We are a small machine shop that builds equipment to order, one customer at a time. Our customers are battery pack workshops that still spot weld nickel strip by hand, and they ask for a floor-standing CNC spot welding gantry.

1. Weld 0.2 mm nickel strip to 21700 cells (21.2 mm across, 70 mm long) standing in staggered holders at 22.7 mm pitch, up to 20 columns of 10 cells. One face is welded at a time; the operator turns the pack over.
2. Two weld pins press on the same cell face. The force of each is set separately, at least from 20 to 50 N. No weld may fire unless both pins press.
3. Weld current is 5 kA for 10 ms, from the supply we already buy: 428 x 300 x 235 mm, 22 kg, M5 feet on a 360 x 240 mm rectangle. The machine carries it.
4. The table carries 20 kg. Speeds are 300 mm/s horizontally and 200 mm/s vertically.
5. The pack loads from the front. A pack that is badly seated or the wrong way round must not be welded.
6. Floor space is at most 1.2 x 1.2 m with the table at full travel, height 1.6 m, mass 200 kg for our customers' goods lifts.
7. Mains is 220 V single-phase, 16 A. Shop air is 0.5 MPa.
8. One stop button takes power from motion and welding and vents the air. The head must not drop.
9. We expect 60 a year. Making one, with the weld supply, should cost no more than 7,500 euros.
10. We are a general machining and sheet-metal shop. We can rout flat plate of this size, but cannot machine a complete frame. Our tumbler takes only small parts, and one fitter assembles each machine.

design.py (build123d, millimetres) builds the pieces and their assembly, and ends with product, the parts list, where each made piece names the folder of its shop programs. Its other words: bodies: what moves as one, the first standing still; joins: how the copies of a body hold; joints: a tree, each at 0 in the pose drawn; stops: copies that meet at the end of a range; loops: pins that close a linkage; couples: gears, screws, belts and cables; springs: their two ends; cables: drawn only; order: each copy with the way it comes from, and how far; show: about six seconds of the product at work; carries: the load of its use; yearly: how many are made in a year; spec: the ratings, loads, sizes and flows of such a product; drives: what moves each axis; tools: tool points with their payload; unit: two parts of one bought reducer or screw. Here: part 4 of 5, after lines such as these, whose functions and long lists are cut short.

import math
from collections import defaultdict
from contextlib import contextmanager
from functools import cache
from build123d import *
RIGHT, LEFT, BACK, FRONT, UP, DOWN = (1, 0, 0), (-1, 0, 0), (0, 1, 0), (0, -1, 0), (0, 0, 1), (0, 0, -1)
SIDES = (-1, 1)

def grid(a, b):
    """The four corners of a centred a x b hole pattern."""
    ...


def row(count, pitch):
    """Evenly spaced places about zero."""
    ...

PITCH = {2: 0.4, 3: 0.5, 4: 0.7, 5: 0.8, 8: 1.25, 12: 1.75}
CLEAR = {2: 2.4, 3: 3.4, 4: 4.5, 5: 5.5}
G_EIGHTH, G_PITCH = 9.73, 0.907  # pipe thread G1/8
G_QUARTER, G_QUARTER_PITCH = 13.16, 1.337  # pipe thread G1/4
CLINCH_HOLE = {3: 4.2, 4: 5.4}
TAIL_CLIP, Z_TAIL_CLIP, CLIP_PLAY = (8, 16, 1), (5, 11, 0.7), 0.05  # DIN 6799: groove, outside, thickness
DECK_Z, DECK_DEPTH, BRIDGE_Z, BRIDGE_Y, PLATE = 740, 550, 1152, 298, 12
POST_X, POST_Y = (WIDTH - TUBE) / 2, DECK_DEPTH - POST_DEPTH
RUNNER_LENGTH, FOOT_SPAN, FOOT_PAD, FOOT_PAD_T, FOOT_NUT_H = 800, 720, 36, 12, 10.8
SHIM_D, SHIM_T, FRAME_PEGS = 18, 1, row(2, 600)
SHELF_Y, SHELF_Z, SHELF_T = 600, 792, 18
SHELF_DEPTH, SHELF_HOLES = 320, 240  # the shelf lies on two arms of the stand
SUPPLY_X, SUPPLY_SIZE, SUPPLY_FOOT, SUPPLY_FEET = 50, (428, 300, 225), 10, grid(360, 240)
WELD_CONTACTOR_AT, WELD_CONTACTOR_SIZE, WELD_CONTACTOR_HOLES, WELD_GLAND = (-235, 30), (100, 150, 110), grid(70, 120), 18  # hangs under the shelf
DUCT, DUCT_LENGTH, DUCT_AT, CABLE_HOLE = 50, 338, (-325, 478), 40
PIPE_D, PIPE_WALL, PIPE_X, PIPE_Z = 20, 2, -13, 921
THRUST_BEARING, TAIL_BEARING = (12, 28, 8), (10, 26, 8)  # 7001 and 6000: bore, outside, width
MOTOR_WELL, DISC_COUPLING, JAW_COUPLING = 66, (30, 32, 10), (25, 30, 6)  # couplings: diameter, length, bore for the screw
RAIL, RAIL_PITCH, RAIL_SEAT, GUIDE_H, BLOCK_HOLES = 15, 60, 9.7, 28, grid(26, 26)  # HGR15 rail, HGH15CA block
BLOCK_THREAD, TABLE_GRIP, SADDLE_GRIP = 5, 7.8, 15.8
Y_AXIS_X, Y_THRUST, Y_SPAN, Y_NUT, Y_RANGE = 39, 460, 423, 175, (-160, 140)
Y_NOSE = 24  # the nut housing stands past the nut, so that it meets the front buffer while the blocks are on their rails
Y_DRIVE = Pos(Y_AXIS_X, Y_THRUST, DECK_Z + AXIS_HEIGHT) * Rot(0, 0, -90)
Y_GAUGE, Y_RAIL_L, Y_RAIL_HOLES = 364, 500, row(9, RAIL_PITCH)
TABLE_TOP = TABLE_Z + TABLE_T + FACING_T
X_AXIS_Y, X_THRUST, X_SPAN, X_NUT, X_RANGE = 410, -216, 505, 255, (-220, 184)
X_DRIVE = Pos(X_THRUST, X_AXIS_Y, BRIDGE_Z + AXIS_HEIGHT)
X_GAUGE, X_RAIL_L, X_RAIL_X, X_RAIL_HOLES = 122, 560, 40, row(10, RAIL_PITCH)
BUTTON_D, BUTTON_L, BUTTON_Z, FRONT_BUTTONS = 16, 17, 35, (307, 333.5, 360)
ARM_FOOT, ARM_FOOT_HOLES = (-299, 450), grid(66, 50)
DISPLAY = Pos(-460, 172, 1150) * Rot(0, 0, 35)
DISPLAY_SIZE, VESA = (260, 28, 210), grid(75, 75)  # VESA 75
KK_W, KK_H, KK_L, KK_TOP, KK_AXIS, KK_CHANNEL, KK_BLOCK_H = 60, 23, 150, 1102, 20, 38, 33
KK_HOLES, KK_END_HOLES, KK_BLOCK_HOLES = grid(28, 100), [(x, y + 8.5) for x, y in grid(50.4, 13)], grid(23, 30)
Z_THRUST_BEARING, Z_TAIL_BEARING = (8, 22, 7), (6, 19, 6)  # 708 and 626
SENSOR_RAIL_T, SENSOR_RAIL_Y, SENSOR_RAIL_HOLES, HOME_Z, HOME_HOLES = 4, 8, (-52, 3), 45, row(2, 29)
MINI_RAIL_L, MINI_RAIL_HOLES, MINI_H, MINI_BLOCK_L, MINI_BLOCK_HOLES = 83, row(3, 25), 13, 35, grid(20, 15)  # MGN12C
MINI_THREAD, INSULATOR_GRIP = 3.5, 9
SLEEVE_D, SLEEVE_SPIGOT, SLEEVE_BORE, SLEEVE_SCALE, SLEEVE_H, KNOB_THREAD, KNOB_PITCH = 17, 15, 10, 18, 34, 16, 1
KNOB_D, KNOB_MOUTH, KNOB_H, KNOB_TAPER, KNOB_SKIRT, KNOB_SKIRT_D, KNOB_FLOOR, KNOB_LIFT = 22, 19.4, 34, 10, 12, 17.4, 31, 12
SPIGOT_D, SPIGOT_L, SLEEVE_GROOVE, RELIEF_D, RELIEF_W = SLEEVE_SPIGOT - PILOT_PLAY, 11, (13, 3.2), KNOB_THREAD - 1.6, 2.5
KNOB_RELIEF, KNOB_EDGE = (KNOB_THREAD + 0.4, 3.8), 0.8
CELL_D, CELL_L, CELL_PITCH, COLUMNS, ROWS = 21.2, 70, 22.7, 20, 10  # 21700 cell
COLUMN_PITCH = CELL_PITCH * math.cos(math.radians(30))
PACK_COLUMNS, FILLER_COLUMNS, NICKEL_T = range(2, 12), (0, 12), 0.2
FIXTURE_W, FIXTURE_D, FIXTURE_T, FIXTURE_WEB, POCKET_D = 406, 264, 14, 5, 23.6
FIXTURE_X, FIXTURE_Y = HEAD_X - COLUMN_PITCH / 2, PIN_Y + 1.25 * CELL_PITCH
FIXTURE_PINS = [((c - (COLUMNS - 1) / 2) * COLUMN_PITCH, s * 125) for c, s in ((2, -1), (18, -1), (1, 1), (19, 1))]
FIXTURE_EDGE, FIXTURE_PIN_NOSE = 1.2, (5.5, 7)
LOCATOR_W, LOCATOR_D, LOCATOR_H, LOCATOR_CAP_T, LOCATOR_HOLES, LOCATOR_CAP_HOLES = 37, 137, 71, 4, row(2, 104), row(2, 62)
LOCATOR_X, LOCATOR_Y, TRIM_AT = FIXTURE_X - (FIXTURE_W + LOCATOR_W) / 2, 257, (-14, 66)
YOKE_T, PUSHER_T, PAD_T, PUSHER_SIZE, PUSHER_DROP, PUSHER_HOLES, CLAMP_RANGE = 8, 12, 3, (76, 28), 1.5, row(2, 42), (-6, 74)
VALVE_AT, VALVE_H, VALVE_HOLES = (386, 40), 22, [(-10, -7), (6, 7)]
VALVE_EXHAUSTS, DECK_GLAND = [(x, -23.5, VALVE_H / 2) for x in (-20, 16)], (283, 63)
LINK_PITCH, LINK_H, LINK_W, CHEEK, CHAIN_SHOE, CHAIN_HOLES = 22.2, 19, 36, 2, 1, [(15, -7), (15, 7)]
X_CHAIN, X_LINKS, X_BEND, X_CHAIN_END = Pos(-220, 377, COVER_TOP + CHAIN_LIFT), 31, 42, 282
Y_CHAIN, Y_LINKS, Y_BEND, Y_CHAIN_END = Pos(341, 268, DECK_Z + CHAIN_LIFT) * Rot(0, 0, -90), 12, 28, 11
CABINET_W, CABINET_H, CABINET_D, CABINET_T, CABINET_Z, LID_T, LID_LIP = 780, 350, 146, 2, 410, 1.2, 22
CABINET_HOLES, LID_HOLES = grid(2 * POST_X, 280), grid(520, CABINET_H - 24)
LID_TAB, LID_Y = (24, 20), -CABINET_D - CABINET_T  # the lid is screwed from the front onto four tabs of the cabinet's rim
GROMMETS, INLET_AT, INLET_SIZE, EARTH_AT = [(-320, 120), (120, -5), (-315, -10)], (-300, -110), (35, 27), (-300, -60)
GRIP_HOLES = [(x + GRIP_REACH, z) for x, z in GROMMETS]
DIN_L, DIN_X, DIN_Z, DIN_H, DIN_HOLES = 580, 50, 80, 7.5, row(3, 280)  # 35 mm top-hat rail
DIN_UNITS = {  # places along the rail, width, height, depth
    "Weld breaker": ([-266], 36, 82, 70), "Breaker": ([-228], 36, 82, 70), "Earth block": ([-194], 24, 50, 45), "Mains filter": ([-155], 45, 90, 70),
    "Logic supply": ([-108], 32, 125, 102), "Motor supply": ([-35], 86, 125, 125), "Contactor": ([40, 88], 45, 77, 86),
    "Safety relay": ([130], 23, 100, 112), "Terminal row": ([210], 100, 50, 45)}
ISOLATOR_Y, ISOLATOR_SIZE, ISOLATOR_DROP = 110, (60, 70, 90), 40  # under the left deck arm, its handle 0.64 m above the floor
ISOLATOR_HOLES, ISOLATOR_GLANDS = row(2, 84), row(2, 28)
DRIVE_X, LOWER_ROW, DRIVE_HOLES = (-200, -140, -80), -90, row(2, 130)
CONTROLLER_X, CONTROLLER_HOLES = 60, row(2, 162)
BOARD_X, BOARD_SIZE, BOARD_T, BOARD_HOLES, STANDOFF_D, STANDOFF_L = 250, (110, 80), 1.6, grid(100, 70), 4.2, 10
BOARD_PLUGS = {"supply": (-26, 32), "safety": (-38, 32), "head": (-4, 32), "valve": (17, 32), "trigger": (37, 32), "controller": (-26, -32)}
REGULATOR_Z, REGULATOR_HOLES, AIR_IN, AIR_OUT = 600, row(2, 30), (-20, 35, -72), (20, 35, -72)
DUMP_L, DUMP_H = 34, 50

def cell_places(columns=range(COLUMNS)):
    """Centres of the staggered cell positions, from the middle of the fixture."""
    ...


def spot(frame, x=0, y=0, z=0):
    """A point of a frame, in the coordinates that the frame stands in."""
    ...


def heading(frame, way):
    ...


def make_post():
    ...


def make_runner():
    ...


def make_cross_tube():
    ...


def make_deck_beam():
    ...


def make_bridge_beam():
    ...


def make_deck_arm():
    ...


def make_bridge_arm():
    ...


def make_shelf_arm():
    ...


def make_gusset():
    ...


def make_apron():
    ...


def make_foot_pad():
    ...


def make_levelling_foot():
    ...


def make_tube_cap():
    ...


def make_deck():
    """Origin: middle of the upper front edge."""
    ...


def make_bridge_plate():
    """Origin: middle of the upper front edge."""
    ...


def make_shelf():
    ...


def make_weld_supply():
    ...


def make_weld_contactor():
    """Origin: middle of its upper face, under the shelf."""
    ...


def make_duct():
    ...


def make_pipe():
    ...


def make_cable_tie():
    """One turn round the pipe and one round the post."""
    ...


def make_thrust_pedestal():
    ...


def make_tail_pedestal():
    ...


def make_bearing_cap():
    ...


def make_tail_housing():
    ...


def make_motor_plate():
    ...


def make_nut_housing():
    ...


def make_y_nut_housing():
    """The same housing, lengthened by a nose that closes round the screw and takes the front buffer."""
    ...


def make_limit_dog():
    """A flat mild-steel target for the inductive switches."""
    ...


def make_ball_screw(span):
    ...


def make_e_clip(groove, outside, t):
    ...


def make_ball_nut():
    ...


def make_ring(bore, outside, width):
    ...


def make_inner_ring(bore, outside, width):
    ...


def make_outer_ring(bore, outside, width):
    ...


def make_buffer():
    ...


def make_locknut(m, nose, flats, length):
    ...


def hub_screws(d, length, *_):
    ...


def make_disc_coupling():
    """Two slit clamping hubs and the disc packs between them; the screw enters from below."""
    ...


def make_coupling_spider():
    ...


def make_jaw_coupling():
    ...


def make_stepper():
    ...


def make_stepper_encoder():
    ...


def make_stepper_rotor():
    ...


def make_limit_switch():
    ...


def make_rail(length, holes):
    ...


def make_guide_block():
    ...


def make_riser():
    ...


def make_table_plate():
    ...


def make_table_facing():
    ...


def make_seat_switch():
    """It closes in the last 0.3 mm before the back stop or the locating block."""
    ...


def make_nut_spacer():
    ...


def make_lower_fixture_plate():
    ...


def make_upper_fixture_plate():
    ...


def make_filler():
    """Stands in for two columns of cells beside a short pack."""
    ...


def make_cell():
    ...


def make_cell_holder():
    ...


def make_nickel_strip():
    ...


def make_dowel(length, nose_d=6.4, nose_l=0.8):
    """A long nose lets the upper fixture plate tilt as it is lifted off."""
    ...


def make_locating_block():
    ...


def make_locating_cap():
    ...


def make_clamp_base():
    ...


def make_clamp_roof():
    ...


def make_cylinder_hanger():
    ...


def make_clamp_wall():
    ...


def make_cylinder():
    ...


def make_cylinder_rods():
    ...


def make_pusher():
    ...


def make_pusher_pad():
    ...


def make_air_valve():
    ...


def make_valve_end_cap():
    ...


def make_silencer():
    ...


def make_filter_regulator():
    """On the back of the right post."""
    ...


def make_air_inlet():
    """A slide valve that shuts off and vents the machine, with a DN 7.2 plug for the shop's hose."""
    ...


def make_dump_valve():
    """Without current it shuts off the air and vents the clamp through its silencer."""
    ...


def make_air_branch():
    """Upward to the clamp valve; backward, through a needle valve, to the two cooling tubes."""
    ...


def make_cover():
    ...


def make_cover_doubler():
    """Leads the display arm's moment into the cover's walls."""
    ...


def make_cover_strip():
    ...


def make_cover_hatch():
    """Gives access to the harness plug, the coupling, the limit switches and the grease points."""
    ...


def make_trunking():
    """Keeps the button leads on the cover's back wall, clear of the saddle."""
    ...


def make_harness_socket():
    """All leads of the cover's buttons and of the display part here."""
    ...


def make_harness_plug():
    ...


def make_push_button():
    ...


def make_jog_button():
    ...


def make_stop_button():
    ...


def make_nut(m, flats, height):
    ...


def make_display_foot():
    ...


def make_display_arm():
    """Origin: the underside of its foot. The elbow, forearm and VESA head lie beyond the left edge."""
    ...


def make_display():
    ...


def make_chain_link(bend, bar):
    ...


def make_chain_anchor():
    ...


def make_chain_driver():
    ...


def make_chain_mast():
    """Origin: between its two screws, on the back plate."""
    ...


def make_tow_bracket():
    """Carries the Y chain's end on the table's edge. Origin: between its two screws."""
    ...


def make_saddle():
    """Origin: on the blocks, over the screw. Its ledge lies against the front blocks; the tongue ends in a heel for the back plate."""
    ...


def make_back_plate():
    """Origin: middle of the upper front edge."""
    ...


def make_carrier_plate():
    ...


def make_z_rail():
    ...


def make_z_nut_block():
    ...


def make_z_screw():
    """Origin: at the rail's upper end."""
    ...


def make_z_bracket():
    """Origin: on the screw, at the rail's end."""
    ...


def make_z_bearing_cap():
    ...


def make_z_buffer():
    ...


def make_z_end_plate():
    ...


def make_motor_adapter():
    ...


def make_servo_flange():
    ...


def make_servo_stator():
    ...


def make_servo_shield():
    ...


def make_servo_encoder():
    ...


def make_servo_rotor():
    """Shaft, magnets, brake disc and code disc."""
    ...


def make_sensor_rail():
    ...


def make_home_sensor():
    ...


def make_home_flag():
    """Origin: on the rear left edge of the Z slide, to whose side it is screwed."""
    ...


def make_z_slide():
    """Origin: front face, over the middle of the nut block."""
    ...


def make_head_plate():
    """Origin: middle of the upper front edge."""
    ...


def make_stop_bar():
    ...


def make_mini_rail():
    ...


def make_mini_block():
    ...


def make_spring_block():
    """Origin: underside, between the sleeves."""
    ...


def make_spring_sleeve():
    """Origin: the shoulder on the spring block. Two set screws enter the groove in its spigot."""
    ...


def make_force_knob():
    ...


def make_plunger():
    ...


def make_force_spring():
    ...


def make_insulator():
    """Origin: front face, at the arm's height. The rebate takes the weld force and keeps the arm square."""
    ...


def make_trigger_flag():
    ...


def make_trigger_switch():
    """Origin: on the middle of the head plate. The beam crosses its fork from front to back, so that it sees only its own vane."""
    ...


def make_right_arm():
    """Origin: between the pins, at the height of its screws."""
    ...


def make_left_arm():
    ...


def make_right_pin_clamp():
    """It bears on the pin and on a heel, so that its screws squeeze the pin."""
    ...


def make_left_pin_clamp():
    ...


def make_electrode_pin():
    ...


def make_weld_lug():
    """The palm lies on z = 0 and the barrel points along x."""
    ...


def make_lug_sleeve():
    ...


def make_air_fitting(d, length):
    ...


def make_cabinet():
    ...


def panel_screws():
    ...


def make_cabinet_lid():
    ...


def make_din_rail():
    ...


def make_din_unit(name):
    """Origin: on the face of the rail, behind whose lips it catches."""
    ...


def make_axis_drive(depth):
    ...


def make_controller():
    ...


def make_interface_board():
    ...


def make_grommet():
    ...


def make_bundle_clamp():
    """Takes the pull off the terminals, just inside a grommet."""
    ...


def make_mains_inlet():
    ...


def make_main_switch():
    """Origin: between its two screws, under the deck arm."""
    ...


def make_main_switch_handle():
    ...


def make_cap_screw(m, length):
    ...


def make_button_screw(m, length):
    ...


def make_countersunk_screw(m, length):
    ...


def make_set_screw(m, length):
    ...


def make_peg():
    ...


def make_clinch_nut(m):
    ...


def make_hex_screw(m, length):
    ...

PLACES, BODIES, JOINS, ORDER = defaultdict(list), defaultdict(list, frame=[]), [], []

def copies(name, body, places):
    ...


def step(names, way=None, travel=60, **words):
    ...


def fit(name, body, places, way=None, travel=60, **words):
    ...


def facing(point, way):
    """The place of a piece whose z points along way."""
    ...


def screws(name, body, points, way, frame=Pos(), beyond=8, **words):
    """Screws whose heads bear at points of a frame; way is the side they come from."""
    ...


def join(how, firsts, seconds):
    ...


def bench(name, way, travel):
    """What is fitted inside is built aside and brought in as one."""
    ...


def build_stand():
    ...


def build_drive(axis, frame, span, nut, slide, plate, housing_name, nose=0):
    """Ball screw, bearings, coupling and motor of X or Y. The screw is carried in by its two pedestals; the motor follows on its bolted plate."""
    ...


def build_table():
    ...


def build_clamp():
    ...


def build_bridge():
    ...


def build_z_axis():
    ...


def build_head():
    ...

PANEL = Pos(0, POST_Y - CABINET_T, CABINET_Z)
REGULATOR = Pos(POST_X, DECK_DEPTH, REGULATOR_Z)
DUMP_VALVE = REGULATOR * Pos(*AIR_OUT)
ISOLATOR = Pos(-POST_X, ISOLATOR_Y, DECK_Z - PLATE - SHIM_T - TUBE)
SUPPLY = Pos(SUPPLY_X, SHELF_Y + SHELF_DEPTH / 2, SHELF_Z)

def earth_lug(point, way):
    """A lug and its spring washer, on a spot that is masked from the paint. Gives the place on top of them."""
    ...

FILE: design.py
def earth_joint(point, way):
    screws("Button screw M4x6", "frame", [(0, 0, 0)], UP, earth_lug(point, way))


def build_services():
    board = PANEL * Pos(BOARD_X, CABINET_T - STANDOFF_L, LOWER_ROW) * Rot(90, 0, 0)
    with bench("cabinet", FRONT, 500):
        cabinet = fit("Cabinet", "frame", PANEL)
        join("press", fit("Standoff", "frame", [board * Pos(x, y, -STANDOFF_L) for x, y in BOARD_HOLES], BACK), cabinet)
        join("press", fit("Clinch nut M4", "frame", [PANEL * facing((x, CABINET_T, z), BACK) for x, z in panel_screws() + GRIP_HOLES + [EARTH_AT]], BACK), cabinet)
        join("press", fit("Clinch nut M4", "frame", [PANEL * facing((x, LID_Y + CABINET_T, z), BACK) for x, z in LID_HOLES], path=[(0, 10, 0), (30, 0, 0), (0, -40, 0)]), cabinet)
        join("snap", fit("Grommet", "frame", [PANEL * facing((x, 0, z), BACK) for x, z in GROMMETS], FRONT), cabinet)
        join("snap", fit("Mains inlet", "frame", PANEL * Pos(INLET_AT[0], 0, INLET_AT[1]), BACK), cabinet)
    screws("Button screw M4x8", "frame", [(x, 0, z) for x, z in CABINET_HOLES], FRONT, PANEL)
    rail = fit("DIN rail", "frame", PANEL * Pos(DIN_X, 0, DIN_Z), FRONT, 160)
    screws("Button screw M4x6", "frame", [(DIN_X + x, -1, DIN_Z) for x in DIN_HOLES], FRONT, PANEL)
    for name, (places, *_) in DIN_UNITS.items():
        join("snap", fit(name, "frame", [PANEL * Pos(DIN_X + x, -DIN_H, DIN_Z) for x in places], FRONT, 160), rail)
    for name, x in zip(("Stepper drive", "Stepper drive", "Servo drive"), DRIVE_X):
        fit(name, "frame", PANEL * Pos(x, 0, LOWER_ROW), FRONT, 160)
    fit("Motion controller", "frame", PANEL * Pos(CONTROLLER_X, 0, LOWER_ROW), FRONT, 160)
    screws("Button screw M4x8", "frame", [(x, -3, z) for x, z in panel_screws()[len(DIN_HOLES):]], FRONT, PANEL)
    earth_joint(spot(PANEL, EARTH_AT[0], 0, EARTH_AT[1]), FRONT)
    fit("Bundle clamp", "frame", [PANEL * Pos(x, 0, z) for x, z in GROMMETS], FRONT, 160)
    screws("Button screw M4x8", "frame", [(x, -3, z) for x, z in GRIP_HOLES], FRONT, PANEL)
    fit("Interface board", "frame", board, FRONT, 160)
    screws("Button screw M3x6", "frame", [(x, y, BOARD_T) for x, y in BOARD_HOLES], UP, board)
    lid = PANEL * Pos(0, LID_Y, 0)
    with bench("lid", FRONT, 60):
        fit("Cabinet lid", "frame", lid)
        screws("Button screw M4x8", "frame", [(EARTH_AT[0], -LID_T, EARTH_AT[1])], FRONT, lid)
        fit("Earth nut", "frame", earth_lug(spot(lid, EARTH_AT[0], 0, EARTH_AT[1]), BACK), BACK)
    screws("Button screw M4x8", "frame", [(x, -LID_T, z) for x, z in LID_HOLES], FRONT, lid)
    step(copies("Main switch", "frame", ISOLATOR) + copies("Main switch handle", "frame", ISOLATOR * Pos(-ISOLATOR_SIZE[0] / 2, 0, -ISOLATOR_DROP)), LEFT, 100)
    screws("Button screw M4x8", "frame", [(0, y, -3) for y in ISOLATOR_HOLES], DOWN, ISOLATOR, 90)
    with bench("air unit", BACK, 60):
        fit("Filter regulator", "frame", REGULATOR)
        fit("Air inlet", "frame", REGULATOR * facing(AIR_IN, LEFT), LEFT)
        fit("Dump valve", "frame", DUMP_VALVE, RIGHT)
        fit("Air branch", "frame", DUMP_VALVE * Pos(DUMP_L, 0, 0), RIGHT)
    screws("Button screw M4x8", "frame", [(POST_X, DECK_DEPTH + 3, REGULATOR_Z + z) for z in REGULATOR_HOLES], BACK)
    earth_joint((-POST_X, DECK_DEPTH, REGULATOR_Z + REGULATOR_HOLES[0]), BACK)
    valve = Pos(*VALVE_AT, DECK_Z)
    step(copies("Air valve", "frame", valve) + copies("Valve end cap", "frame", valve), UP)
    screws("Cap screw M3x30", "frame", [(x, y, VALVE_H) for x, y in VALVE_HOLES], UP, valve)
    fit("Silencer", "frame", [valve * facing(port, FRONT) for port in VALVE_EXHAUSTS], FRONT)
    join("glue", fit("Duct", "frame", Pos(*DUCT_AT, DECK_Z + 10 + DUCT_LENGTH / 2), RIGHT), ["Post-1"])  # self-adhesive back
    pipe_y = POST_Y - PIPE_D / 2 - 1
    pipe = fit("Lead pipe", "frame", Pos(PIPE_X, pipe_y, PIPE_Z), LEFT, 850)
    join("tie", 2 * fit("Cable tie", "frame", [Pos(s * POST_X, pipe_y, PIPE_Z) for s in SIDES], in_place="tied"), ["Post-1", "Post-2"] + 2 * pipe)
    shelf = Pos(0, SHELF_Y + SHELF_DEPTH / 2, SHELF_Z)
    fit("Shelf", "frame", shelf, UP)
    fit("Washer M4", "frame", [shelf * Pos(x, y, 0) for x, y in grid(2 * POST_X, SHELF_HOLES)], UP)
    screws("Cap screw M4x25", "frame", [(x, y, 0.8) for x, y in grid(2 * POST_X, SHELF_HOLES)], UP, shelf)
    over = shelf * Pos(*WELD_CONTACTOR_AT, 0)
    fit("Weld contactor", "frame", over * Pos(0, 0, -SHELF_T), DOWN)
    fit("Washer M4", "frame", [over * Pos(x, y, 0) for x, y in WELD_CONTACTOR_HOLES], UP)
    screws("Cap screw M4x25", "frame", [(x, y, 0.8) for x, y in WELD_CONTACTOR_HOLES], UP, over)
    fit("Weld supply", "frame", SUPPLY, UP)
    fit("Washer M5", "frame", [SUPPLY * Pos(x, y, -SHELF_T - 1) for x, y in SUPPLY_FEET], DOWN)
    screws("Cap screw M5x25", "frame", [(x, y, -SHELF_T - 1) for x, y in SUPPLY_FEET], DOWN, SUPPLY)
    fit("Display", "frame", DISPLAY, heading(DISPLAY, FRONT))
    screws("Cap screw M4x10", "frame", [(x, DISPLAY_SIZE[1] + 3, z) for x, z in VESA], BACK, DISPLAY)


def load_fixture():
    base, columns = Pos(FIXTURE_X, FIXTURE_Y, TABLE_TOP), row(COLUMNS, COLUMN_PITCH)
    floor = base * Pos(0, 0, FIXTURE_WEB)
    between = lambda c: Pos(columns[c] + COLUMN_PITCH / 2, 0, 0)
    with bench("fixture", FRONT, 400):
        lower = fit("Lower fixture plate", "fixture", base)
        join("press", fit("Fixture pin", "fixture", [base * Pos(x, y, 1) for x, y in FIXTURE_PINS], UP), lower)
        fillers = fit("Filler", "fixture", [floor * between(c) for c in FILLER_COLUMNS], UP)
        bottom = fit("Cell holder", "fixture", floor, UP, 90)
        cells = fit("Cell", "fixture", [floor * Pos(x, y, 0) for x, y in cell_places(PACK_COLUMNS)], UP, 90)
        top = fit("Cell holder", "fixture", floor * Pos(0, 0, CELL_L - 8), UP)
        join("press", cells, bottom)
        join("press", top, cells)
        strips = fit("Nickel strip", "fixture", [floor * between(c) * Pos(0, 0, CELL_L) for c in PACK_COLUMNS[::2]], UP)
        upper = fit("Upper fixture plate", "fixture", floor * Pos(0, 0, CELL_L + NICKEL_T + FIXTURE_WEB), UP)
        join("rests", upper * len(strips), strips)
        for corner in (0, ROWS - 1, ROWS, 2 * ROWS - 1):  # the strips lie loose until they are welded
            join("rests", strips, cells[corner::2 * ROWS])
        join("rests", fillers + bottom, lower)


build_stand()
build_drive("Y", Y_DRIVE, Y_SPAN, Y_NUT, "table", "Deck-1", "Y nut housing", Y_NOSE)
build_table()
build_clamp()
build_drive("X", X_DRIVE, X_SPAN, X_NUT, "carriage", "Bridge plate-1", "Nut housing")
build_bridge()
build_z_axis()
build_services()
load_fixture()
build_head()

if __name__ == "__main__":
    assembly = Compound(children=[
        *[at * make_runner() for at in PLACES["Runner"]],  # Runner
        *[at * make_foot_pad() for at in PLACES["Foot pad"]],  # Foot pad
        *[at * make_cross_tube() for at in PLACES["Cross tube"]],  # Cross tube
        *[at * make_post() for at in PLACES["Post"]],  # Post
        *[at * make_deck_arm() for at in PLACES["Deck arm"]],  # Deck arm
        *[at * make_bridge_arm() for at in PLACES["Bridge arm"]],  # Bridge arm
        *[at * make_shelf_arm() for at in PLACES["Shelf arm"]],  # Shelf arm
        *[at * make_deck_beam() for at in PLACES["Deck beam"]],  # Deck beam
        *[at * make_bridge_beam() for at in PLACES["Bridge beam"]],  # Bridge beam
        *[at * make_gusset() for at in PLACES["Gusset"]],  # Gusset
        *[at * make_apron() for at in PLACES["Apron"]],  # Apron
        *[at * make_tube_cap() for at in PLACES["Tube cap"]],  # Tube cap
        *[at * make_levelling_foot() for at in PLACES["Levelling foot"]],  # Levelling foot
        *[at * make_nut(12, 18, FOOT_NUT_H) for at in PLACES["Foot nut"]],  # Foot nut
        *[at * make_ring(CLEAR[4], SHIM_D, SHIM_T) for at in PLACES["Shim"]],  # Shim
        *[at * make_deck() for at in PLACES["Deck"]],  # Deck
        *[at * make_bridge_plate() for at in PLACES["Bridge plate"]],  # Bridge plate
        *[at * make_peg() for at in PLACES["Dowel 6x16"]],  # Dowel 6x16
        *[at * make_ball_screw(Y_SPAN) for at in PLACES["Y ball screw"]],  # Y ball screw
        *[at * make_ball_nut() for at in PLACES["Y ball nut"]],  # Y ball nut
        *[at * make_y_nut_housing() for at in PLACES["Y nut housing"]],  # Y nut housing
        *[at * make_nut_housing() for at in PLACES["Nut housing"]],  # Nut housing
        *[at * make_limit_dog() for at in PLACES["Limit dog"]],  # Limit dog
        *[at * make_buffer() for at in PLACES["Buffer"]],  # Buffer
        *[at * make_bearing_cap() for at in PLACES["Bearing cap"]],  # Bearing cap
        *[at * make_inner_ring(*THRUST_BEARING) for at in PLACES["Inner ring 7001"]],  # Inner ring 7001
        *[at * make_outer_ring(*THRUST_BEARING) for at in PLACES["Outer ring 7001"]],  # Outer ring 7001
        *[at * make_thrust_pedestal() for at in PLACES["Thrust pedestal"]],  # Thrust pedestal
        *[at * make_locknut(12, 16.5, 19, 12) for at in PLACES["Locknut M12"]],  # Locknut M12
        *[at * make_disc_coupling() for at in PLACES["Disc coupling"]],  # Disc coupling
        *[at * make_tail_pedestal() for at in PLACES["Tail pedestal"]],  # Tail pedestal
        *[at * make_tail_housing() for at in PLACES["Tail housing"]],  # Tail housing
        *[at * make_inner_ring(*TAIL_BEARING) for at in PLACES["Inner ring 6000"]],  # Inner ring 6000
        *[at * make_outer_ring(*TAIL_BEARING) for at in PLACES["Outer ring 6000"]],  # Outer ring 6000
        *[at * make_e_clip(*TAIL_CLIP) for at in PLACES["E-clip 8"]],  # E-clip 8
        *[at * make_motor_plate() for at in PLACES["Motor plate"]],  # Motor plate
        *[at * make_stepper_rotor() for at in PLACES["Stepper rotor"]],  # Stepper rotor
        *[at * make_stepper() for at in PLACES["Stepper"]],  # Stepper
        *[at * make_stepper_encoder() for at in PLACES["Stepper encoder"]],  # Stepper encoder
        *[at * make_limit_switch() for at in PLACES["Limit switch"]],  # Limit switch
        *[at * make_riser() for at in PLACES["Riser"]],  # Riser
        *[at * make_rail(Y_RAIL_L, len(Y_RAIL_HOLES)) for at in PLACES["Y rail"]],  # Y rail
        *[at * make_guide_block() for at in PLACES["Guide block"]],  # Guide block
        *[at * make_nut_spacer() for at in PLACES["Nut spacer"]],  # Nut spacer
        *[at * make_table_plate() for at in PLACES["Table plate"]],  # Table plate
        *[at * make_tow_bracket() for at in PLACES["Tow bracket"]],  # Tow bracket
        *[at * make_chain_anchor() for at in PLACES["Chain anchor"]],  # Chain anchor
        *[at * make_chain_link(Y_BEND, 12) for at in PLACES["Y chain link"]],  # Y chain link
        *[at * make_chain_driver() for at in PLACES["Chain driver"]],  # Chain driver
        *[at * make_table_facing() for at in PLACES["Table facing"]],  # Table facing
        *[at * make_dowel(24) for at in PLACES["Back stop"]],  # Back stop
        *[at * make_dowel(24) for at in PLACES["Key pin"]],  # Key pin
        *[at * make_seat_switch() for at in PLACES["Seat switch"]],  # Seat switch
        *[at * make_locating_block() for at in PLACES["Locating block"]],  # Locating block
        *[at * make_nut(5, 8, 4.7) for at in PLACES["Trim nut"]],  # Trim nut
        *[at * make_locating_cap() for at in PLACES["Locating cap"]],  # Locating cap
        *[at * make_clamp_base() for at in PLACES["Clamp base"]],  # Clamp base
        *[at * make_cylinder() for at in PLACES["Clamp cylinder"]],  # Clamp cylinder
        *[at * make_cylinder_rods() for at in PLACES["Cylinder rods"]],  # Cylinder rods
        *[at * make_pusher() for at in PLACES["Pusher"]],  # Pusher
        *[at * make_pusher_pad() for at in PLACES["Pusher pad"]],  # Pusher pad
        *[at * make_clamp_wall() for at in PLACES["Clamp wall"]],  # Clamp wall
        *[at * make_cylinder_hanger() for at in PLACES["Cylinder hanger"]],  # Cylinder hanger
        *[at * make_clamp_roof() for at in PLACES["Clamp roof"]],  # Clamp roof
        *[at * make_ball_screw(X_SPAN) for at in PLACES["X ball screw"]],  # X ball screw
        *[at * make_ball_nut() for at in PLACES["X ball nut"]],  # X ball nut
        *[at * make_rail(X_RAIL_L, len(X_RAIL_HOLES)) for at in PLACES["X rail"]],  # X rail
        *[at * make_saddle() for at in PLACES["Saddle"]],  # Saddle
        *[at * make_cover() for at in PLACES["Cover"]],  # Cover
        *[at * make_cover_doubler() for at in PLACES["Cover doubler"]],  # Cover doubler
        *[at * make_clinch_nut(3) for at in PLACES["Clinch nut M3"]],  # Clinch nut M3
        *[at * make_jog_button() for at in PLACES["Jog button"]],  # Jog button
        *[at * make_nut(BUTTON_D, 18, 3) for at in PLACES["Button nut"]],  # Button nut
        *[at * make_push_button() for at in PLACES["Start button"]],  # Start button
        *[at * make_push_button() for at in PLACES["Reset button"]],  # Reset button
        *[at * make_stop_button() for at in PLACES["Stop button"]],  # Stop button
        *[at * make_display_foot() for at in PLACES["Display foot"]],  # Display foot
        *[at * make_display_arm() for at in PLACES["Display arm"]],  # Display arm
        *[at * make_cover_strip() for at in PLACES["Cover strip"]],  # Cover strip
        *[at * make_cover_hatch() for at in PLACES["Cover hatch"]],  # Cover hatch
        *[at * make_trunking() for at in PLACES["Trunking"]],  # Trunking
        *[at * make_harness_socket() for at in PLACES["Harness socket"]],  # Harness socket
        *[at * make_harness_plug() for at in PLACES["Harness plug"]],  # Harness plug
        *[at * make_back_plate() for at in PLACES["Back plate"]],  # Back plate
        *[at * make_chain_mast() for at in PLACES["Chain mast"]],  # Chain mast
        *[at * make_chain_link(X_BEND, 20) for at in PLACES["X chain link"]],  # X chain link
        *[at * make_z_screw() for at in PLACES["Z ball screw"]],  # Z ball screw
        *[at * make_z_rail() for at in PLACES["Z rail"]],  # Z rail
        *[at * make_z_nut_block() for at in PLACES["Z nut block"]],  # Z nut block
        *[at * make_z_buffer() for at in PLACES["Z buffer"]],  # Z buffer
        *[at * make_z_bearing_cap() for at in PLACES["Z bearing cap"]],  # Z bearing cap
        *[at * make_inner_ring(*Z_THRUST_BEARING) for at in PLACES["Inner ring 708"]],  # Inner ring 708
        *[at * make_outer_ring(*Z_THRUST_BEARING) for at in PLACES["Outer ring 708"]],  # Outer ring 708
        *[at * make_z_bracket() for at in PLACES["Z bracket"]],  # Z bracket
        *[at * make_locknut(8, 12, 13, 9) for at in PLACES["Locknut M8"]],  # Locknut M8
        *[at * make_jaw_coupling() for at in PLACES["Jaw coupling"]],  # Jaw coupling
        *[at * make_coupling_spider() for at in PLACES["Coupling spider"]],  # Coupling spider
        *[at * make_z_end_plate() for at in PLACES["Z end plate"]],  # Z end plate
        *[at * make_inner_ring(*Z_TAIL_BEARING) for at in PLACES["Inner ring 626"]],  # Inner ring 626
        *[at * make_outer_ring(*Z_TAIL_BEARING) for at in PLACES["Outer ring 626"]],  # Outer ring 626
        *[at * make_e_clip(*Z_TAIL_CLIP) for at in PLACES["E-clip 5"]],  # E-clip 5
        *[at * make_motor_adapter() for at in PLACES["Motor adapter"]],  # Motor adapter
        *[at * make_servo_rotor() for at in PLACES["Servo rotor"]],  # Servo rotor
        *[at * make_servo_flange() for at in PLACES["Servo flange"]],  # Servo flange
        *[at * make_servo_stator() for at in PLACES["Servo stator"]],  # Servo stator
        *[at * make_servo_shield() for at in PLACES["Servo shield"]],  # Servo shield
        *[at * make_servo_encoder() for at in PLACES["Servo encoder"]],  # Servo encoder
        *[at * make_carrier_plate() for at in PLACES["Carrier plate"]],  # Carrier plate
        *[at * make_ring(5.3, 10, 1) for at in PLACES["Washer M5"]],  # Washer M5
        *[at * make_sensor_rail() for at in PLACES["Sensor rail"]],  # Sensor rail
        *[at * make_home_sensor() for at in PLACES["Home sensor"]],  # Home sensor
        *[at * make_cabinet() for at in PLACES["Cabinet"]],  # Cabinet
        *[at * make_ring(3, STANDOFF_D, STANDOFF_L) for at in PLACES["Standoff"]],  # Standoff
        *[at * make_clinch_nut(4) for at in PLACES["Clinch nut M4"]],  # Clinch nut M4
        *[at * make_grommet() for at in PLACES["Grommet"]],  # Grommet
        *[at * make_mains_inlet() for at in PLACES["Mains inlet"]],  # Mains inlet
        *[at * make_main_switch() for at in PLACES["Main switch"]],  # Main switch
        *[at * make_main_switch_handle() for at in PLACES["Main switch handle"]],  # Main switch handle
        *[at * make_din_rail() for at in PLACES["DIN rail"]],  # DIN rail
        *[at * make_din_unit("Breaker") for at in PLACES["Breaker"]],  # Breaker
        *[at * make_din_unit("Weld breaker") for at in PLACES["Weld breaker"]],  # Weld breaker
        *[at * make_din_unit("Earth block") for at in PLACES["Earth block"]],  # Earth block
        *[at * make_din_unit("Mains filter") for at in PLACES["Mains filter"]],  # Mains filter
        *[at * make_din_unit("Contactor") for at in PLACES["Contactor"]],  # Contactor
        *[at * make_din_unit("Motor supply") for at in PLACES["Motor supply"]],  # Motor supply
        *[at * make_din_unit("Logic supply") for at in PLACES["Logic supply"]],  # Logic supply
        *[at * make_din_unit("Safety relay") for at in PLACES["Safety relay"]],  # Safety relay
        *[at * make_din_unit("Terminal row") for at in PLACES["Terminal row"]],  # Terminal row
        *[at * make_axis_drive(76) for at in PLACES["Stepper drive"]],  # Stepper drive
        *[at * make_axis_drive(90) for at in PLACES["Servo drive"]],  # Servo drive
        *[at * make_controller() for at in PLACES["Motion controller"]],  # Motion controller
        *[at * make_ring(4.3, 9, 1) for at in PLACES["Earth lug"]],  # Earth lug
        *[at * make_ring(4.3, 9, 0.5) for at in PLACES["Spring washer M4"]],  # Spring washer M4
        *[at * make_bundle_clamp() for at in PLACES["Bundle clamp"]],  # Bundle clamp
        *[at * make_interface_board() for at in PLACES["Interface board"]],  # Interface board
        *[at * make_cabinet_lid() for at in PLACES["Cabinet lid"]],  # Cabinet lid
        *[at * make_nut(4, 7, 3.2) for at in PLACES["Earth nut"]],  # Earth nut
        *[at * make_filter_regulator() for at in PLACES["Filter regulator"]],  # Filter regulator
        *[at * make_air_inlet() for at in PLACES["Air inlet"]],  # Air inlet
        *[at * make_dump_valve() for at in PLACES["Dump valve"]],  # Dump valve
        *[at * make_air_branch() for at in PLACES["Air branch"]],  # Air branch
        *[at * make_air_valve() for at in PLACES["Air valve"]],  # Air valve
        *[at * make_valve_end_cap() for at in PLACES["Valve end cap"]],  # Valve end cap
        *[at * make_silencer() for at in PLACES["Silencer"]],  # Silencer
        *[at * make_duct() for at in PLACES["Duct"]],  # Duct
        *[at * make_pipe() for at in PLACES["Lead pipe"]],  # Lead pipe
        *[at * make_cable_tie() for at in PLACES["Cable tie"]],  # Cable tie
        *[at * make_shelf() for at in PLACES["Shelf"]],  # Shelf
        *[at * make_ring(4.3, 9, 0.8) for at in PLACES["Washer M4"]],  # Washer M4
        *[at * make_weld_contactor() for at in PLACES["Weld contactor"]],  # Weld contactor
        *[at * make_weld_supply() for at in PLACES["Weld supply"]],  # Weld supply
        *[at * make_display() for at in PLACES["Display"]],  # Display
        *[at * make_lower_fixture_plate() for at in PLACES["Lower fixture plate"]],  # Lower fixture plate
        *[at * make_dowel(75, *FIXTURE_PIN_NOSE) for at in PLACES["Fixture pin"]],  # Fixture pin
        *[at * make_filler() for at in PLACES["Filler"]],  # Filler
        *[at * make_cell_holder() for at in PLACES["Cell holder"]],  # Cell holder
        *[at * make_cell() for at in PLACES["Cell"]],  # Cell
        *[at * make_nickel_strip() for at in PLACES["Nickel strip"]],  # Nickel strip
        *[at * make_upper_fixture_plate() for at in PLACES["Upper fixture plate"]],  # Upper fixture plate
        *[at * make_z_slide() for at in PLACES["Z slide"]],  # Z slide
        *[at * make_home_flag() for at in PLACES["Home flag"]],  # Home flag
        *[at * make_head_plate() for at in PLACES["Head plate"]],  # Head plate
        *[at * make_mini_rail() for at in PLACES["Mini rail"]],  # Mini rail
        *[at * make_stop_bar() for at in PLACES["Stop bar"]],  # Stop bar
        *[at * make_mini_block() for at in PLACES["Mini block"]],  # Mini block
        *[at * make_trigger_switch() for at in PLACES["Trigger switch"]],  # Trigger switch
        *[at * make_insulator() for at in PLACES["Insulator"]],  # Insulator
        *[at * make_trigger_flag() for at in PLACES["Trigger flag"]],  # Trigger flag
        *[at * make_left_arm() for at in PLACES["Left arm"]],  # Left arm
        *[at * make_electrode_pin() for at in PLACES["Electrode pin"]],  # Electrode pin
        *[at * make_left_pin_clamp() for at in PLACES["Left pin clamp"]],  # Left pin clamp
        *[at * make_air_fitting(4.5, 12) for at in PLACES["Cooling nipple"]],  # Cooling nipple
        *[at * make_air_fitting(6, 6) for at in PLACES["Muffler"]],  # Muffler
        *[at * make_weld_lug() for at in PLACES["Weld lug"]],  # Weld lug
        *[at * make_lug_sleeve() for at in PLACES["Lug sleeve"]],  # Lug sleeve
        *[at * make_ring(8.4, 16, 0.5) for at in PLACES["Spring washer M8"]],  # Spring washer M8
        *[at * make_hex_screw(8, 12) for at in PLACES["Lug bolt M8x12"]],  # Lug bolt M8x12
        *[at * make_right_arm() for at in PLACES["Right arm"]],  # Right arm
        *[at * make_right_pin_clamp() for at in PLACES["Right pin clamp"]],  # Right pin clamp
        *[at * make_spring_block() for at in PLACES["Spring block"]],  # Spring block
        *[at * make_spring_sleeve() for at in PLACES["Spring sleeve"]],  # Spring sleeve
        *[at * make_plunger() for at in PLACES["Plunger"]],  # Plunger
        *[at * make_force_spring() for at in PLACES["Force spring"]],  # Force spring
        *[at * make_force_knob() for at in PLACES["Force knob"]],  # Force knob
        *[at * make_button_screw(3, 6) for at in PLACES["Button screw M3x6"]],  # Button screw M3x6
        *[at * make_button_screw(3, 8) for at in PLACES["Button screw M3x8"]],  # Button screw M3x8
        *[at * make_button_screw(4, 12) for at in PLACES["Button screw M4x12"]],  # Button screw M4x12
        *[at * make_button_screw(4, 6) for at in PLACES["Button screw M4x6"]],  # Button screw M4x6
        *[at * make_button_screw(4, 8) for at in PLACES["Button screw M4x8"]],  # Button screw M4x8
        *[at * make_button_screw(5, 16) for at in PLACES["Button screw M5x16"]],  # Button screw M5x16
        *[at * make_button_screw(5, 20) for at in PLACES["Button screw M5x20"]],  # Button screw M5x20
        *[at * make_cap_screw(2, 10) for at in PLACES["Cap screw M2x10"]],  # Cap screw M2x10
        *[at * make_cap_screw(3, 10) for at in PLACES["Cap screw M3x10"]],  # Cap screw M3x10
        *[at * make_cap_screw(3, 12) for at in PLACES["Cap screw M3x12"]],  # Cap screw M3x12
        *[at * make_cap_screw(3, 14) for at in PLACES["Cap screw M3x14"]],  # Cap screw M3x14
        *[at * make_cap_screw(3, 20) for at in PLACES["Cap screw M3x20"]],  # Cap screw M3x20
        *[at * make_cap_screw(3, 25) for at in PLACES["Cap screw M3x25"]],  # Cap screw M3x25
        *[at * make_cap_screw(3, 30) for at in PLACES["Cap screw M3x30"]],  # Cap screw M3x30
        *[at * make_cap_screw(3, 8) for at in PLACES["Cap screw M3x8"]],  # Cap screw M3x8
        *[at * make_cap_screw(4, 10) for at in PLACES["Cap screw M4x10"]],  # Cap screw M4x10
        *[at * make_cap_screw(4, 12) for at in PLACES["Cap screw M4x12"]],  # Cap screw M4x12
        *[at * make_cap_screw(4, 16) for at in PLACES["Cap screw M4x16"]],  # Cap screw M4x16
        *[at * make_cap_screw(4, 20) for at in PLACES["Cap screw M4x20"]],  # Cap screw M4x20
        *[at * make_cap_screw(4, 25) for at in PLACES["Cap screw M4x25"]],  # Cap screw M4x25
        *[at * make_cap_screw(5, 16) for at in PLACES["Cap screw M5x16"]],  # Cap screw M5x16
        *[at * make_cap_screw(5, 20) for at in PLACES["Cap screw M5x20"]],  # Cap screw M5x20
        *[at * make_cap_screw(5, 25) for at in PLACES["Cap screw M5x25"]],  # Cap screw M5x25
        *[at * make_cap_screw(5, 30) for at in PLACES["Cap screw M5x30"]],  # Cap screw M5x30
        *[at * make_cap_screw(5, 35) for at in PLACES["Cap screw M5x35"]],  # Cap screw M5x35
        *[at * make_cap_screw(5, 55) for at in PLACES["Cap screw M5x55"]],  # Cap screw M5x55
        *[at * make_cap_screw(5, 8) for at in PLACES["Cap screw M5x8"]],  # Cap screw M5x8
        *[at * make_countersunk_screw(4, 16) for at in PLACES["Countersunk screw M4x16"]],  # Countersunk screw M4x16
        *[at * make_hex_screw(5, 50) for at in PLACES["Hex screw M5x50"]],  # Hex screw M5x50
        *[at * make_set_screw(3, 8) for at in PLACES["Set screw M3x8"]],  # Set screw M3x8
    ])


# ======== Product

CREAM, BLACK, GOLD, PLASTIC = "#d5d8c6 paint", "#1b1b1d anodised", "gold", "black plastic"
ALUMINIUM, STEEL, SHEET, STAINLESS, PHENOLIC = "aluminium 6061-T6", "mild steel S235", "steel DC01", "stainless steel 304", "phenolic laminate"
STEPPER_UNIT = "closed-loop stepper motor 60 mm, 2.2 N m, 48 V 5 A, 1000-line encoder"
SERVO_UNIT = "servo motor 42 mm, 48 V 100 W, 0.32 N m, with encoder and 24 V brake"
VALVE_UNIT = "5/2 solenoid air valve 24 V 3 W with fittings"
JAW_UNIT = "clamping jaw coupling 25 x 30, bores 8 and 6"
ISOLATOR_UNIT = "enclosed main switch 2-pole 250 V 20 A, lockable, with two glands"
# The Z guide is usually sold with its motor bracket and end plate; here they are made pieces
KK_UNIT, CYLINDER_UNIT, ARM_UNIT = "KK6005 ball screw guide, 150 mm", "twin-rod air cylinder TN16 x 80", "gas-spring display arm"


def made(material, finish, *names):
    return {name: {"folder": name.lower().replace(" ", "_"), "material": material, "finish": finish} for name in names}


def bought(what, grams, finish="steel", material="steel", **words):
    return {"bought": what, "grams": grams, "finish": finish, "material": material, **words}


def thread(d, start, way, length, male=False, pitch=None):
    return {"male": male, "d": d, "pitch": pitch or PITCH[d], "from": start, "to": tuple(s + w * length for s, w in zip(start, way))}


def hub_threads(coupling):
    return [thread(3, (x, 0.5, z), BACK, 8) for x, _, z in hub_screws(*coupling)]


def button(what, finish):
    return bought(what, 15, finish, "stainless steel", threads=[thread(BUTTON_D, (0, 0, 0), DOWN, BUTTON_L, True, 1)])


PIECES = {
    **made(STEEL, CREAM, "Post", "Runner", "Cross tube", "Deck beam", "Bridge beam", "Deck arm", "Bridge arm", "Shelf arm", "Gusset", "Apron", "Foot pad", "Cover doubler"),
    **made(SHEET, CREAM, "Cover", "Cover strip", "Cover hatch", "Cabinet", "Cabinet lid"),
    **made(SHEET, "zinc steel", "Limit dog"),
    **made(ALUMINIUM, "aluminium", "Deck", "Bridge plate", "Riser", "Table plate", "Nut spacer", "Nut housing", "Thrust pedestal", "Tail pedestal",
           "Bearing cap", "Tail housing", "Motor plate", "Saddle", "Back plate", "Sensor rail", "Clamp base", "Clamp wall", "Clamp roof", "Pusher", "Tow bracket",
           "Cylinder hanger"),
    **made(ALUMINIUM, BLACK, "Carrier plate", "Z bracket", "Z bearing cap", "Z end plate", "Motor adapter", "Z slide", "Head plate", "Stop bar", "Spring block"),
    **made(ALUMINIUM, GOLD, "Spring sleeve", "Force knob"),
    **made(STAINLESS, "stainless steel", "Chain mast", "Home flag", "Trigger flag", "Plunger"),
    **made(PHENOLIC, "#b4501c plastic", "Table facing"),
    **made(PHENOLIC, "#d08420 plastic", "Lower fixture plate", "Upper fixture plate"),
    **made(PHENOLIC, "#9c5c3c plastic", "Filler", "Locating block", "Locating cap"),
    **made(PHENOLIC, "#5aa592 plastic", "Insulator"),
    **made("brass C360", "brass", "Left arm", "Right arm"),
    **made("copper", "copper", "Left pin clamp", "Right pin clamp"),
    **made("rubber NBR", "black rubber", "Buffer", "Z buffer"),
    **made("rubber NBR", "#5a9a8e rubber", "Pusher pad"),
    **made("spring steel", "steel", "Force spring"),
    **made("PVC", "#6e7276 plastic", "Lead pipe"),
    **made("plywood", "mahogany", "Shelf"),
    **made("FR4", "green plastic", "Interface board"),
    **made(ALUMINIUM, "aluminium", "Y nut housing"),
    **{name: {"bought": f"{standard} {name.split()[-1]}", "finish": "stainless steel"} for name in PLACES for kind, standard in
       (("Cap screw", "ISO4762"), ("Button screw", "ISO7380"), ("Set screw", "ISO4026"), ("Hex screw", "ISO4017"), ("Washer", "ISO7089")) if name.startswith(kind)},
    "Countersunk screw M4x16": {"bought": "ISO10642 M4x16", "finish": "brass"},
    "Lug bolt M8x12": {"bought": "ISO4017 M8x12", "finish": "brass"},
    "Foot nut": {"bought": "ISO4032 M12"},
    "Trim nut": {"bought": "ISO4032 M5"},
    **{name: bought("knurled-end pin 8 x 24", 9) for name in ("Back stop", "Key pin")},
    "Dowel 6x16": {"bought": "ISO2338 6x16"},
    **{f"E-clip {groove}": {"bought": f"DIN6799 {groove}"} for groove, *_ in (TAIL_CLIP, Z_TAIL_CLIP)},
    "Shim": bought("laminated shim washer 4.5 x 18 x 1, peels in steps of 0.05", 2, "stainless steel", "stainless steel"),
    "Electrode pin": bought("spot welding pin 3 x 120, alumina copper C15760, tapered to 1.7", 7.4, "copper", "copper C15760"),  # a consumable, sold by the box
    "Fixture pin": bought("knurled-end pin 8 x 75 with taper nose", 29),
    "Earth nut": {"bought": "ISO4032 M4"},
    **{f"Clinch nut M{m}": {"bought": f"CLINCH M{m}"} for m in CLINCH_HOLE},
    "Standoff": {"bought": "STANDOFF M3x10"},

    **{f"{ring} ring {size}": {"bought": f"BEARING {size}"} for ring in ("Inner", "Outer") for size in (6000, 626)},
    **{f"{ring} ring {size}": bought(f"sealed angular contact ball bearing {size}", grams)
       for ring, size, grams in (("Inner", 7001, 7), ("Outer", 7001, 14), ("Inner", 708, 4), ("Outer", 708, 8))},
    "Locknut M12": bought("bearing locknut M12x1", 15, "blackened steel", threads=[thread(12, (0, 0, 0), UP, 12, pitch=1)]),
    "Locknut M8": bought("bearing locknut M8x1", 5, "blackened steel", threads=[thread(8, (0, 0, 0), UP, 9, pitch=1)]),
    "X ball screw": bought("ball screw SFU1610, 556 mm", 760, "blackened steel", threads=[thread(12, (-9, 0, 0), RIGHT, 15, True, 1)]),
    "X ball nut": bought("ball screw SFU1610, 556 mm", 240),
    "Y ball screw": bought("ball screw SFU1610, 474 mm", 640, threads=[thread(12, (-9, 0, 0), RIGHT, 15, True, 1)]),
    "Y ball nut": bought("ball screw SFU1610, 474 mm", 240),
    "Disc coupling": bought("clamping disc coupling 30 x 32, bores 8 and 10", 55, "aluminium", "aluminium", threads=hub_threads(DISC_COUPLING)),
    "Jaw coupling": bought(JAW_UNIT, 33, "aluminium", "aluminium", threads=hub_threads(JAW_COUPLING)),
    "Coupling spider": bought(JAW_UNIT, 2, "#c8403c plastic", "TPU"),
    "Stepper": bought(STEPPER_UNIT, 800, "black paint"),
    "Stepper encoder": bought(STEPPER_UNIT, 70, PLASTIC, "PA6"),
    "Stepper rotor": bought(STEPPER_UNIT, 330),
    "Servo flange": bought(SERVO_UNIT, 40, "aluminium", "aluminium"),
    "Servo stator": bought(SERVO_UNIT, 440, "black paint"),
    "Servo shield": bought(SERVO_UNIT, 25, "aluminium", "aluminium"),
    "Servo encoder": bought(SERVO_UNIT, 55, PLASTIC, "PA6"),
    "Servo rotor": bought(SERVO_UNIT, 130),
    "X rail": bought("linear guide HG15", 810),
    "Y rail": bought("linear guide HG15", 720),
    "Guide block": bought("linear guide HG15", 180, threads=[thread(4, (x, y, GUIDE_H), DOWN, BLOCK_THREAD) for x, y in BLOCK_HOLES]),
    "Mini rail": bought("linear guide MGN12C", 60),
    "Mini block": bought("linear guide MGN12C", 34, threads=[thread(3, (x, -MINI_H, z), BACK, MINI_THREAD) for x, z in MINI_BLOCK_HOLES]),
    "Z rail": bought(KK_UNIT, 850, "blackened steel", threads=[thread(3, (-KK_W / 2, SENSOR_RAIL_Y, z), RIGHT, 7.5) for z in SENSOR_RAIL_HOLES]
                     + [thread(3, (x, y, -way[2] * KK_L / 2), way, 9) for way in (UP, DOWN) for x, y in KK_END_HOLES]),
    "Z nut block": bought(KK_UNIT, 330, "blackened steel", threads=[thread(5, (x, KK_AXIS - KK_BLOCK_H, z), BACK, 8) for x, z in KK_BLOCK_HOLES]),
    "Z ball screw": bought(KK_UNIT, 135, threads=[thread(8, (0, 0, 24), DOWN, 12, True, 1)]),
    "Clamp cylinder": bought(CYLINDER_UNIT, 300, "aluminium", "aluminium"),
    "Cylinder rods": bought(CYLINDER_UNIT, 130, threads=[thread(4, (0, y, 0), RIGHT, YOKE_T) for y in PUSHER_HOLES]),
    "Air valve": bought(VALVE_UNIT, 200, "aluminium", "aluminium", threads=[thread(G_EIGHTH, port, BACK, 7, pitch=G_PITCH) for port in VALVE_EXHAUSTS]),
    "Valve end cap": bought(VALVE_UNIT, 6, PLASTIC, "PA6"),
    "Silencer": bought("sintered silencer G1/8", 8, "brass", "brass", threads=[thread(G_EIGHTH, (0, 0, 0), DOWN, 6, True, G_PITCH)]),
    "Filter regulator": bought("air filter regulator G1/4 with gauge and bracket", 260, "grey paint", "aluminium",
                               threads=[thread(G_QUARTER, port, way, 10, pitch=G_QUARTER_PITCH) for port, way in ((AIR_IN, RIGHT), (AIR_OUT, LEFT))]),
    "Air inlet": bought("hand slide valve G1/4 with coupler plug", 70, "nickel", "brass", threads=[thread(G_QUARTER, (0, 0, 0), DOWN, 8, True, G_QUARTER_PITCH)]),
    "Dump valve": bought("3/2 solenoid dump valve G1/4, 24 V 3 W, normally venting, with silencer", 170, "aluminium", "aluminium",
                         threads=[thread(G_QUARTER, (0, 0, 0), LEFT, 8, True, G_QUARTER_PITCH), thread(G_QUARTER, (DUMP_L, 0, 0), LEFT, 10, pitch=G_QUARTER_PITCH)]),
    "Air branch": bought("swivel branch G1/4 with needle valve", 50, "nickel", "brass", threads=[thread(G_QUARTER, (0, 0, 0), LEFT, 8, True, G_QUARTER_PITCH)]),
    "Cooling nipple": bought("hose nipple M4", 2, "brass", "brass", threads=[thread(4, (0, 0, 0), DOWN, 6, True)]),
    "Muffler": bought("sintered muffler M4", 2, "brass", "brass", threads=[thread(4, (0, 0, 0), DOWN, 6, True)]),
    "Weld lug": bought("cable lug 50 mm2 M8", 25, "tin", "copper"),
    "Lug sleeve": bought("heat-shrink sleeve, thick wall", 1.2, PLASTIC, "LDPE"),
    **{f"Spring washer M{m}": {"bought": f"DIN137 M{m}"} for m in (4, 8)},
    "Earth lug": bought("ring terminal M4", 0.4, "tin", "copper"),
    "X chain link": bought("closed drag chain link 15 x 25 R42", 6, PLASTIC, "PA6"),
    "Y chain link": bought("open drag chain link 15 x 25 R28", 6, PLASTIC, "PA6"),
    "Chain anchor": bought("drag chain end 15 x 25, with pins", 7, PLASTIC, "PA6"),
    "Chain driver": bought("drag chain end 15 x 25, with sockets", 7, PLASTIC, "PA6"),
    "Limit switch": bought("inductive limit switch 24 V, range 2.5 mm", 6, PLASTIC, "PBT"),
    "Home sensor": bought("slotted photo sensor 24 V", 5, PLASTIC, "PBT"),
    "Trigger switch": bought("slotted through-beam photo sensor 24 V PNP, dark on", 2, PLASTIC, "PBT"),
    "Seat switch": bought("precision plunger switch 24 V", 6, PLASTIC, "PBT"),
    "Harness socket": bought("24-pole socket 24 V with flange", 12, PLASTIC, "PA6"),
    "Harness plug": bought("24-pole keyed plug 24 V", 12, PLASTIC, "PA6"),
    "Trunking": bought("mini trunking 15 x 10 with lid, self-adhesive", 26, "white plastic", "PVC"),
    "Start button": button("lit push button 16 mm, green, 24 V", "#20c060 plastic"),
    "Reset button": button("lit push button 16 mm, red, 24 V", "stainless steel"),
    "Jog button": button("push button 16 mm, 24 V", "stainless steel"),
    "Stop button": button("emergency stop button 16 mm, two break contacts", "#d8302a plastic"),
    "Button nut": bought("panel nut M16x1", 2, "nickel", "brass", threads=[thread(BUTTON_D, (0, 0, 0), UP, 3, pitch=1)]),
    "Display foot": bought(ARM_UNIT, 350, PLASTIC, "aluminium", threads=[thread(5, (x, y, 0), UP, 12) for x, y in ARM_FOOT_HOLES]),
    "Display arm": bought(ARM_UNIT, 1300, PLASTIC, "aluminium"),
    "Display": bought("touch display 10.4 inch, 24 V 10 W", 1200, PLASTIC, "ABS", threads=[thread(4, (x, DISPLAY_SIZE[1], z), FRONT, 9) for x, z in VESA]),
    "Weld supply": bought("transistor weld supply 5 kA, 220 V", 22000, "#9a9a90 paint", threads=[thread(5, (x, y, 0), UP, SUPPLY_FOOT) for x, y in SUPPLY_FEET]),
    "Levelling foot": bought("levelling foot M12 x 60", 260, "zinc steel", threads=[thread(12, (0, 0, 105), DOWN, 77, True)]),
    "Tube cap": bought("tube plug 50 x 50", 9, "#d5d8c6 plastic", "LDPE"),
    "Duct": bought("slotted wiring duct 50 x 50 with lid, self-adhesive", 130, "#c8d0d8 plastic", "PVC"),
    "Cable tie": bought("cable tie 4.5 x 450", 3, PLASTIC, "PA6", flexible=True),
    "Grommet": bought("grommet 44", 5, "black rubber", "rubber"),
    "Bundle clamp": bought("adjustable cable clamp, to 40 mm", 4, PLASTIC, "PA6"),
    "Mains inlet": bought("IEC C20 mains inlet 250 V 16 A", 25, PLASTIC, "PA6 V0"),
    "Main switch": bought(ISOLATOR_UNIT, 230, "yellow plastic", "PC V0"),
    "Main switch handle": bought(ISOLATOR_UNIT, 20, "#d8302a plastic", "PC V0"),
    "DIN rail": bought("top-hat rail 35 x 7.5", 200, "zinc steel"),
    "Breaker": bought("circuit breaker 2-pole C6", 220, "white plastic", "PA6 V0"),
    "Weld breaker": bought("circuit breaker 2-pole C10", 220, "white plastic", "PA6 V0"),
    "Weld contactor": bought("enclosed 2-pole contactor 250 V 20 A, 24 V coil, with mirror contact and three glands", 750, "grey plastic", "PC V0",
                             threads=[thread(4, (x, y, 0), DOWN, 8) for x, y in WELD_CONTACTOR_HOLES]),
    "Earth block": bought("earth terminal blocks 2.5 mm2, bonded to the rail", 45, "green plastic", "PA6 V0"),
    "Mains filter": bought("mains filter 250 V 6 A", 280, "grey plastic", "PA6 V0"),
    "Contactor": bought("contactor 20 A DC, 24 V coil, with mirror contact", 480, "grey plastic", "PA6 V0"),
    "Motor supply": bought("enclosed power supply 220 V to 48 V 10 A", 1500, "aluminium", "aluminium"),
    "Logic supply": bought("enclosed power supply 220 V to 24 V 3.2 A", 510, "aluminium", "aluminium"),
    "Safety relay": bought("two-channel safety relay 24 V, with instant and delayed contacts", 190, "yellow plastic", "PA6 V0"),
    "Terminal row": bought("row of touch-safe terminal blocks 2.5 mm2", 160, "grey plastic", "PA6 V0"),
    "Stepper drive": bought("closed-loop stepper drive 48 V 8 A peak", 280, "black paint", "aluminium"),
    "Servo drive": bought("servo drive 48 V 10 A peak", 350, "black paint", "aluminium"),
    "Motion controller": bought("three-axis motion controller 24 V 6 W", 500, "dark grey paint"),
    "Cell": bought("21700 cell, the work", 68, "#e8740c plastic", prop=True),
    "Cell holder": bought("cell holder 10 x 10, the work", 90, PLASTIC, "PC-ABS", prop=True),
    "Nickel strip": bought("nickel strip 0.2, the work", 12, "nickel", "nickel", prop=True),
}
PIECES["Foot pad"]["threads"] = [thread(12, (0, 0, 0), DOWN, FOOT_PAD_T)]
PIECES["Locating block"]["threads"] = [thread(5, (LOCATOR_W / 2, *TRIM_AT), LEFT, 15)]
PIECES["Spring sleeve"]["threads"] = [thread(KNOB_THREAD, (0, 0, SLEEVE_H), DOWN, SLEEVE_H - SLEEVE_SCALE - RELIEF_W, True, KNOB_PITCH)]
PIECES["Force knob"]["threads"] = [thread(KNOB_THREAD, (0, 0, KNOB_SKIRT), UP, KNOB_FLOOR - KNOB_RELIEF[1] - KNOB_SKIRT, pitch=KNOB_PITCH)]


def cable(d, *route, finish="black rubber"):
    """A cable through points. A body's name among them holds for the points that follow it."""
    body, points = "frame", []
    for item in route:
        if isinstance(item, str):
            body = item
        else:
            points.append((body, Vector(item)))
    legs = [b - a for (_, a), (_, b) in zip(points, points[1:])]
    ways = [(a * a.length + b * b.length).normalized() for a, b in zip(legs[:1] + legs, legs + legs[-1:])]
    return {"d": d, "finish": finish, "through": [[body, tuple(point), tuple(way)] for (body, point), way in zip(points, ways)]}


def in_chain(axis, slide, y, z=0):
    route = [spot(PLACES["Chain anchor"]["YX".index(axis)], -8, y, z)]
    for k, link in enumerate(PLACES[f"{axis} chain link"]):
        route += [f"{axis} chain {k + 1}", spot(link, LINK_PITCH / 2, y, z)]
    return route + [slide, spot(PLACES["Chain driver"]["YX".index(axis)], LINK_PITCH + 8, y, z)]


def terminal(name, x=0, end=-1, copy=0):
    """From the lower or upper terminals of a unit on the DIN rail."""
    places, _, h, _ = DIN_UNITS[name]
    return [spot(PANEL, DIN_X + places[copy] + x, -28, DIN_Z + end * (h / 2 + out)) for out in (0, 16)]


def drive_plug(k, y, end=1):
    return [spot(PANEL, DRIVE_X[k], -y, LOWER_ROW + end * (58 + out)) for out in (0, 16)]


def controller_plug(x, end=1):
    return [spot(PANEL, CONTROLLER_X + x, -30, LOWER_ROW + end * (50 + out)) for out in (0, 16)]


def board_plug(name):
    x, z = BOARD_PLUGS[name]
    return [spot(PANEL, BOARD_X + x, CABINET_T - STANDOFF_L - BOARD_T - out, LOWER_ROW + z) for out in (0, 24)]


def wire(start, end, d=4, **words):
    return cable(d, *start, *reversed(end), **words)


def along_the_rail(start, end, y, z, d=4, **words):
    """A wire that runs past the units between its ends, in the lane y, z of the cabinet."""
    a, b = start[-1][0], end[-1][0]
    inset = math.copysign(14, b - a)
    return cable(d, *start, spot(PANEL, a + inset, y, z), spot(PANEL, b - inset, y, z), *reversed(end), **words)


def out_of_cabinet(k, i, j):
    x, z = GROMMETS[k]
    return [spot(PANEL, x + 8 * i, y, z + 8 * j) for y in (-14, 8)]


def up_the_duct(start, i, j):
    """Along the cabinet between its two rows, out of its back, and up the left post; i and j are the lane in the bundle."""
    x, y = DUCT_AT[0] + 8 * i, DUCT_AT[1] - 8 * j
    inside = [spot(PANEL, start[-1][0] - 30, -45 + 8 * i, 8 * j), spot(PANEL, -280, -45 + 8 * i, 8 * j), spot(PANEL, GROMMETS[0][0] + 8 * i, -45 - 8 * j, 50),
              spot(PANEL, GROMMETS[0][0] + 8 * i, -42 - 8 * j, GROMMETS[0][1] - 20 + 8 * j)]
    return [*start, *inside, *out_of_cabinet(0, i, j), *[(x, y, z) for z in (CABINET_Z + GROMMETS[0][1] + 28, DECK_Z - 30, DECK_Z + 30, BRIDGE_Z - 60, BRIDGE_Z + 4)]]


def to_the_deck(start, i, j):
    """Out of the cabinet's back, and up behind the deck."""
    x = GROMMETS[1][0] + 8 * i
    return [*start, spot(PANEL, x - 12, -40, GROMMETS[1][1] + 8 * j), *out_of_cabinet(1, i, j), (x, 540 - 8 * j, CABINET_Z + 60), (x, 580 - 8 * j, DECK_Z - 140), (x, 580 - 8 * j, DECK_Z - 10)]
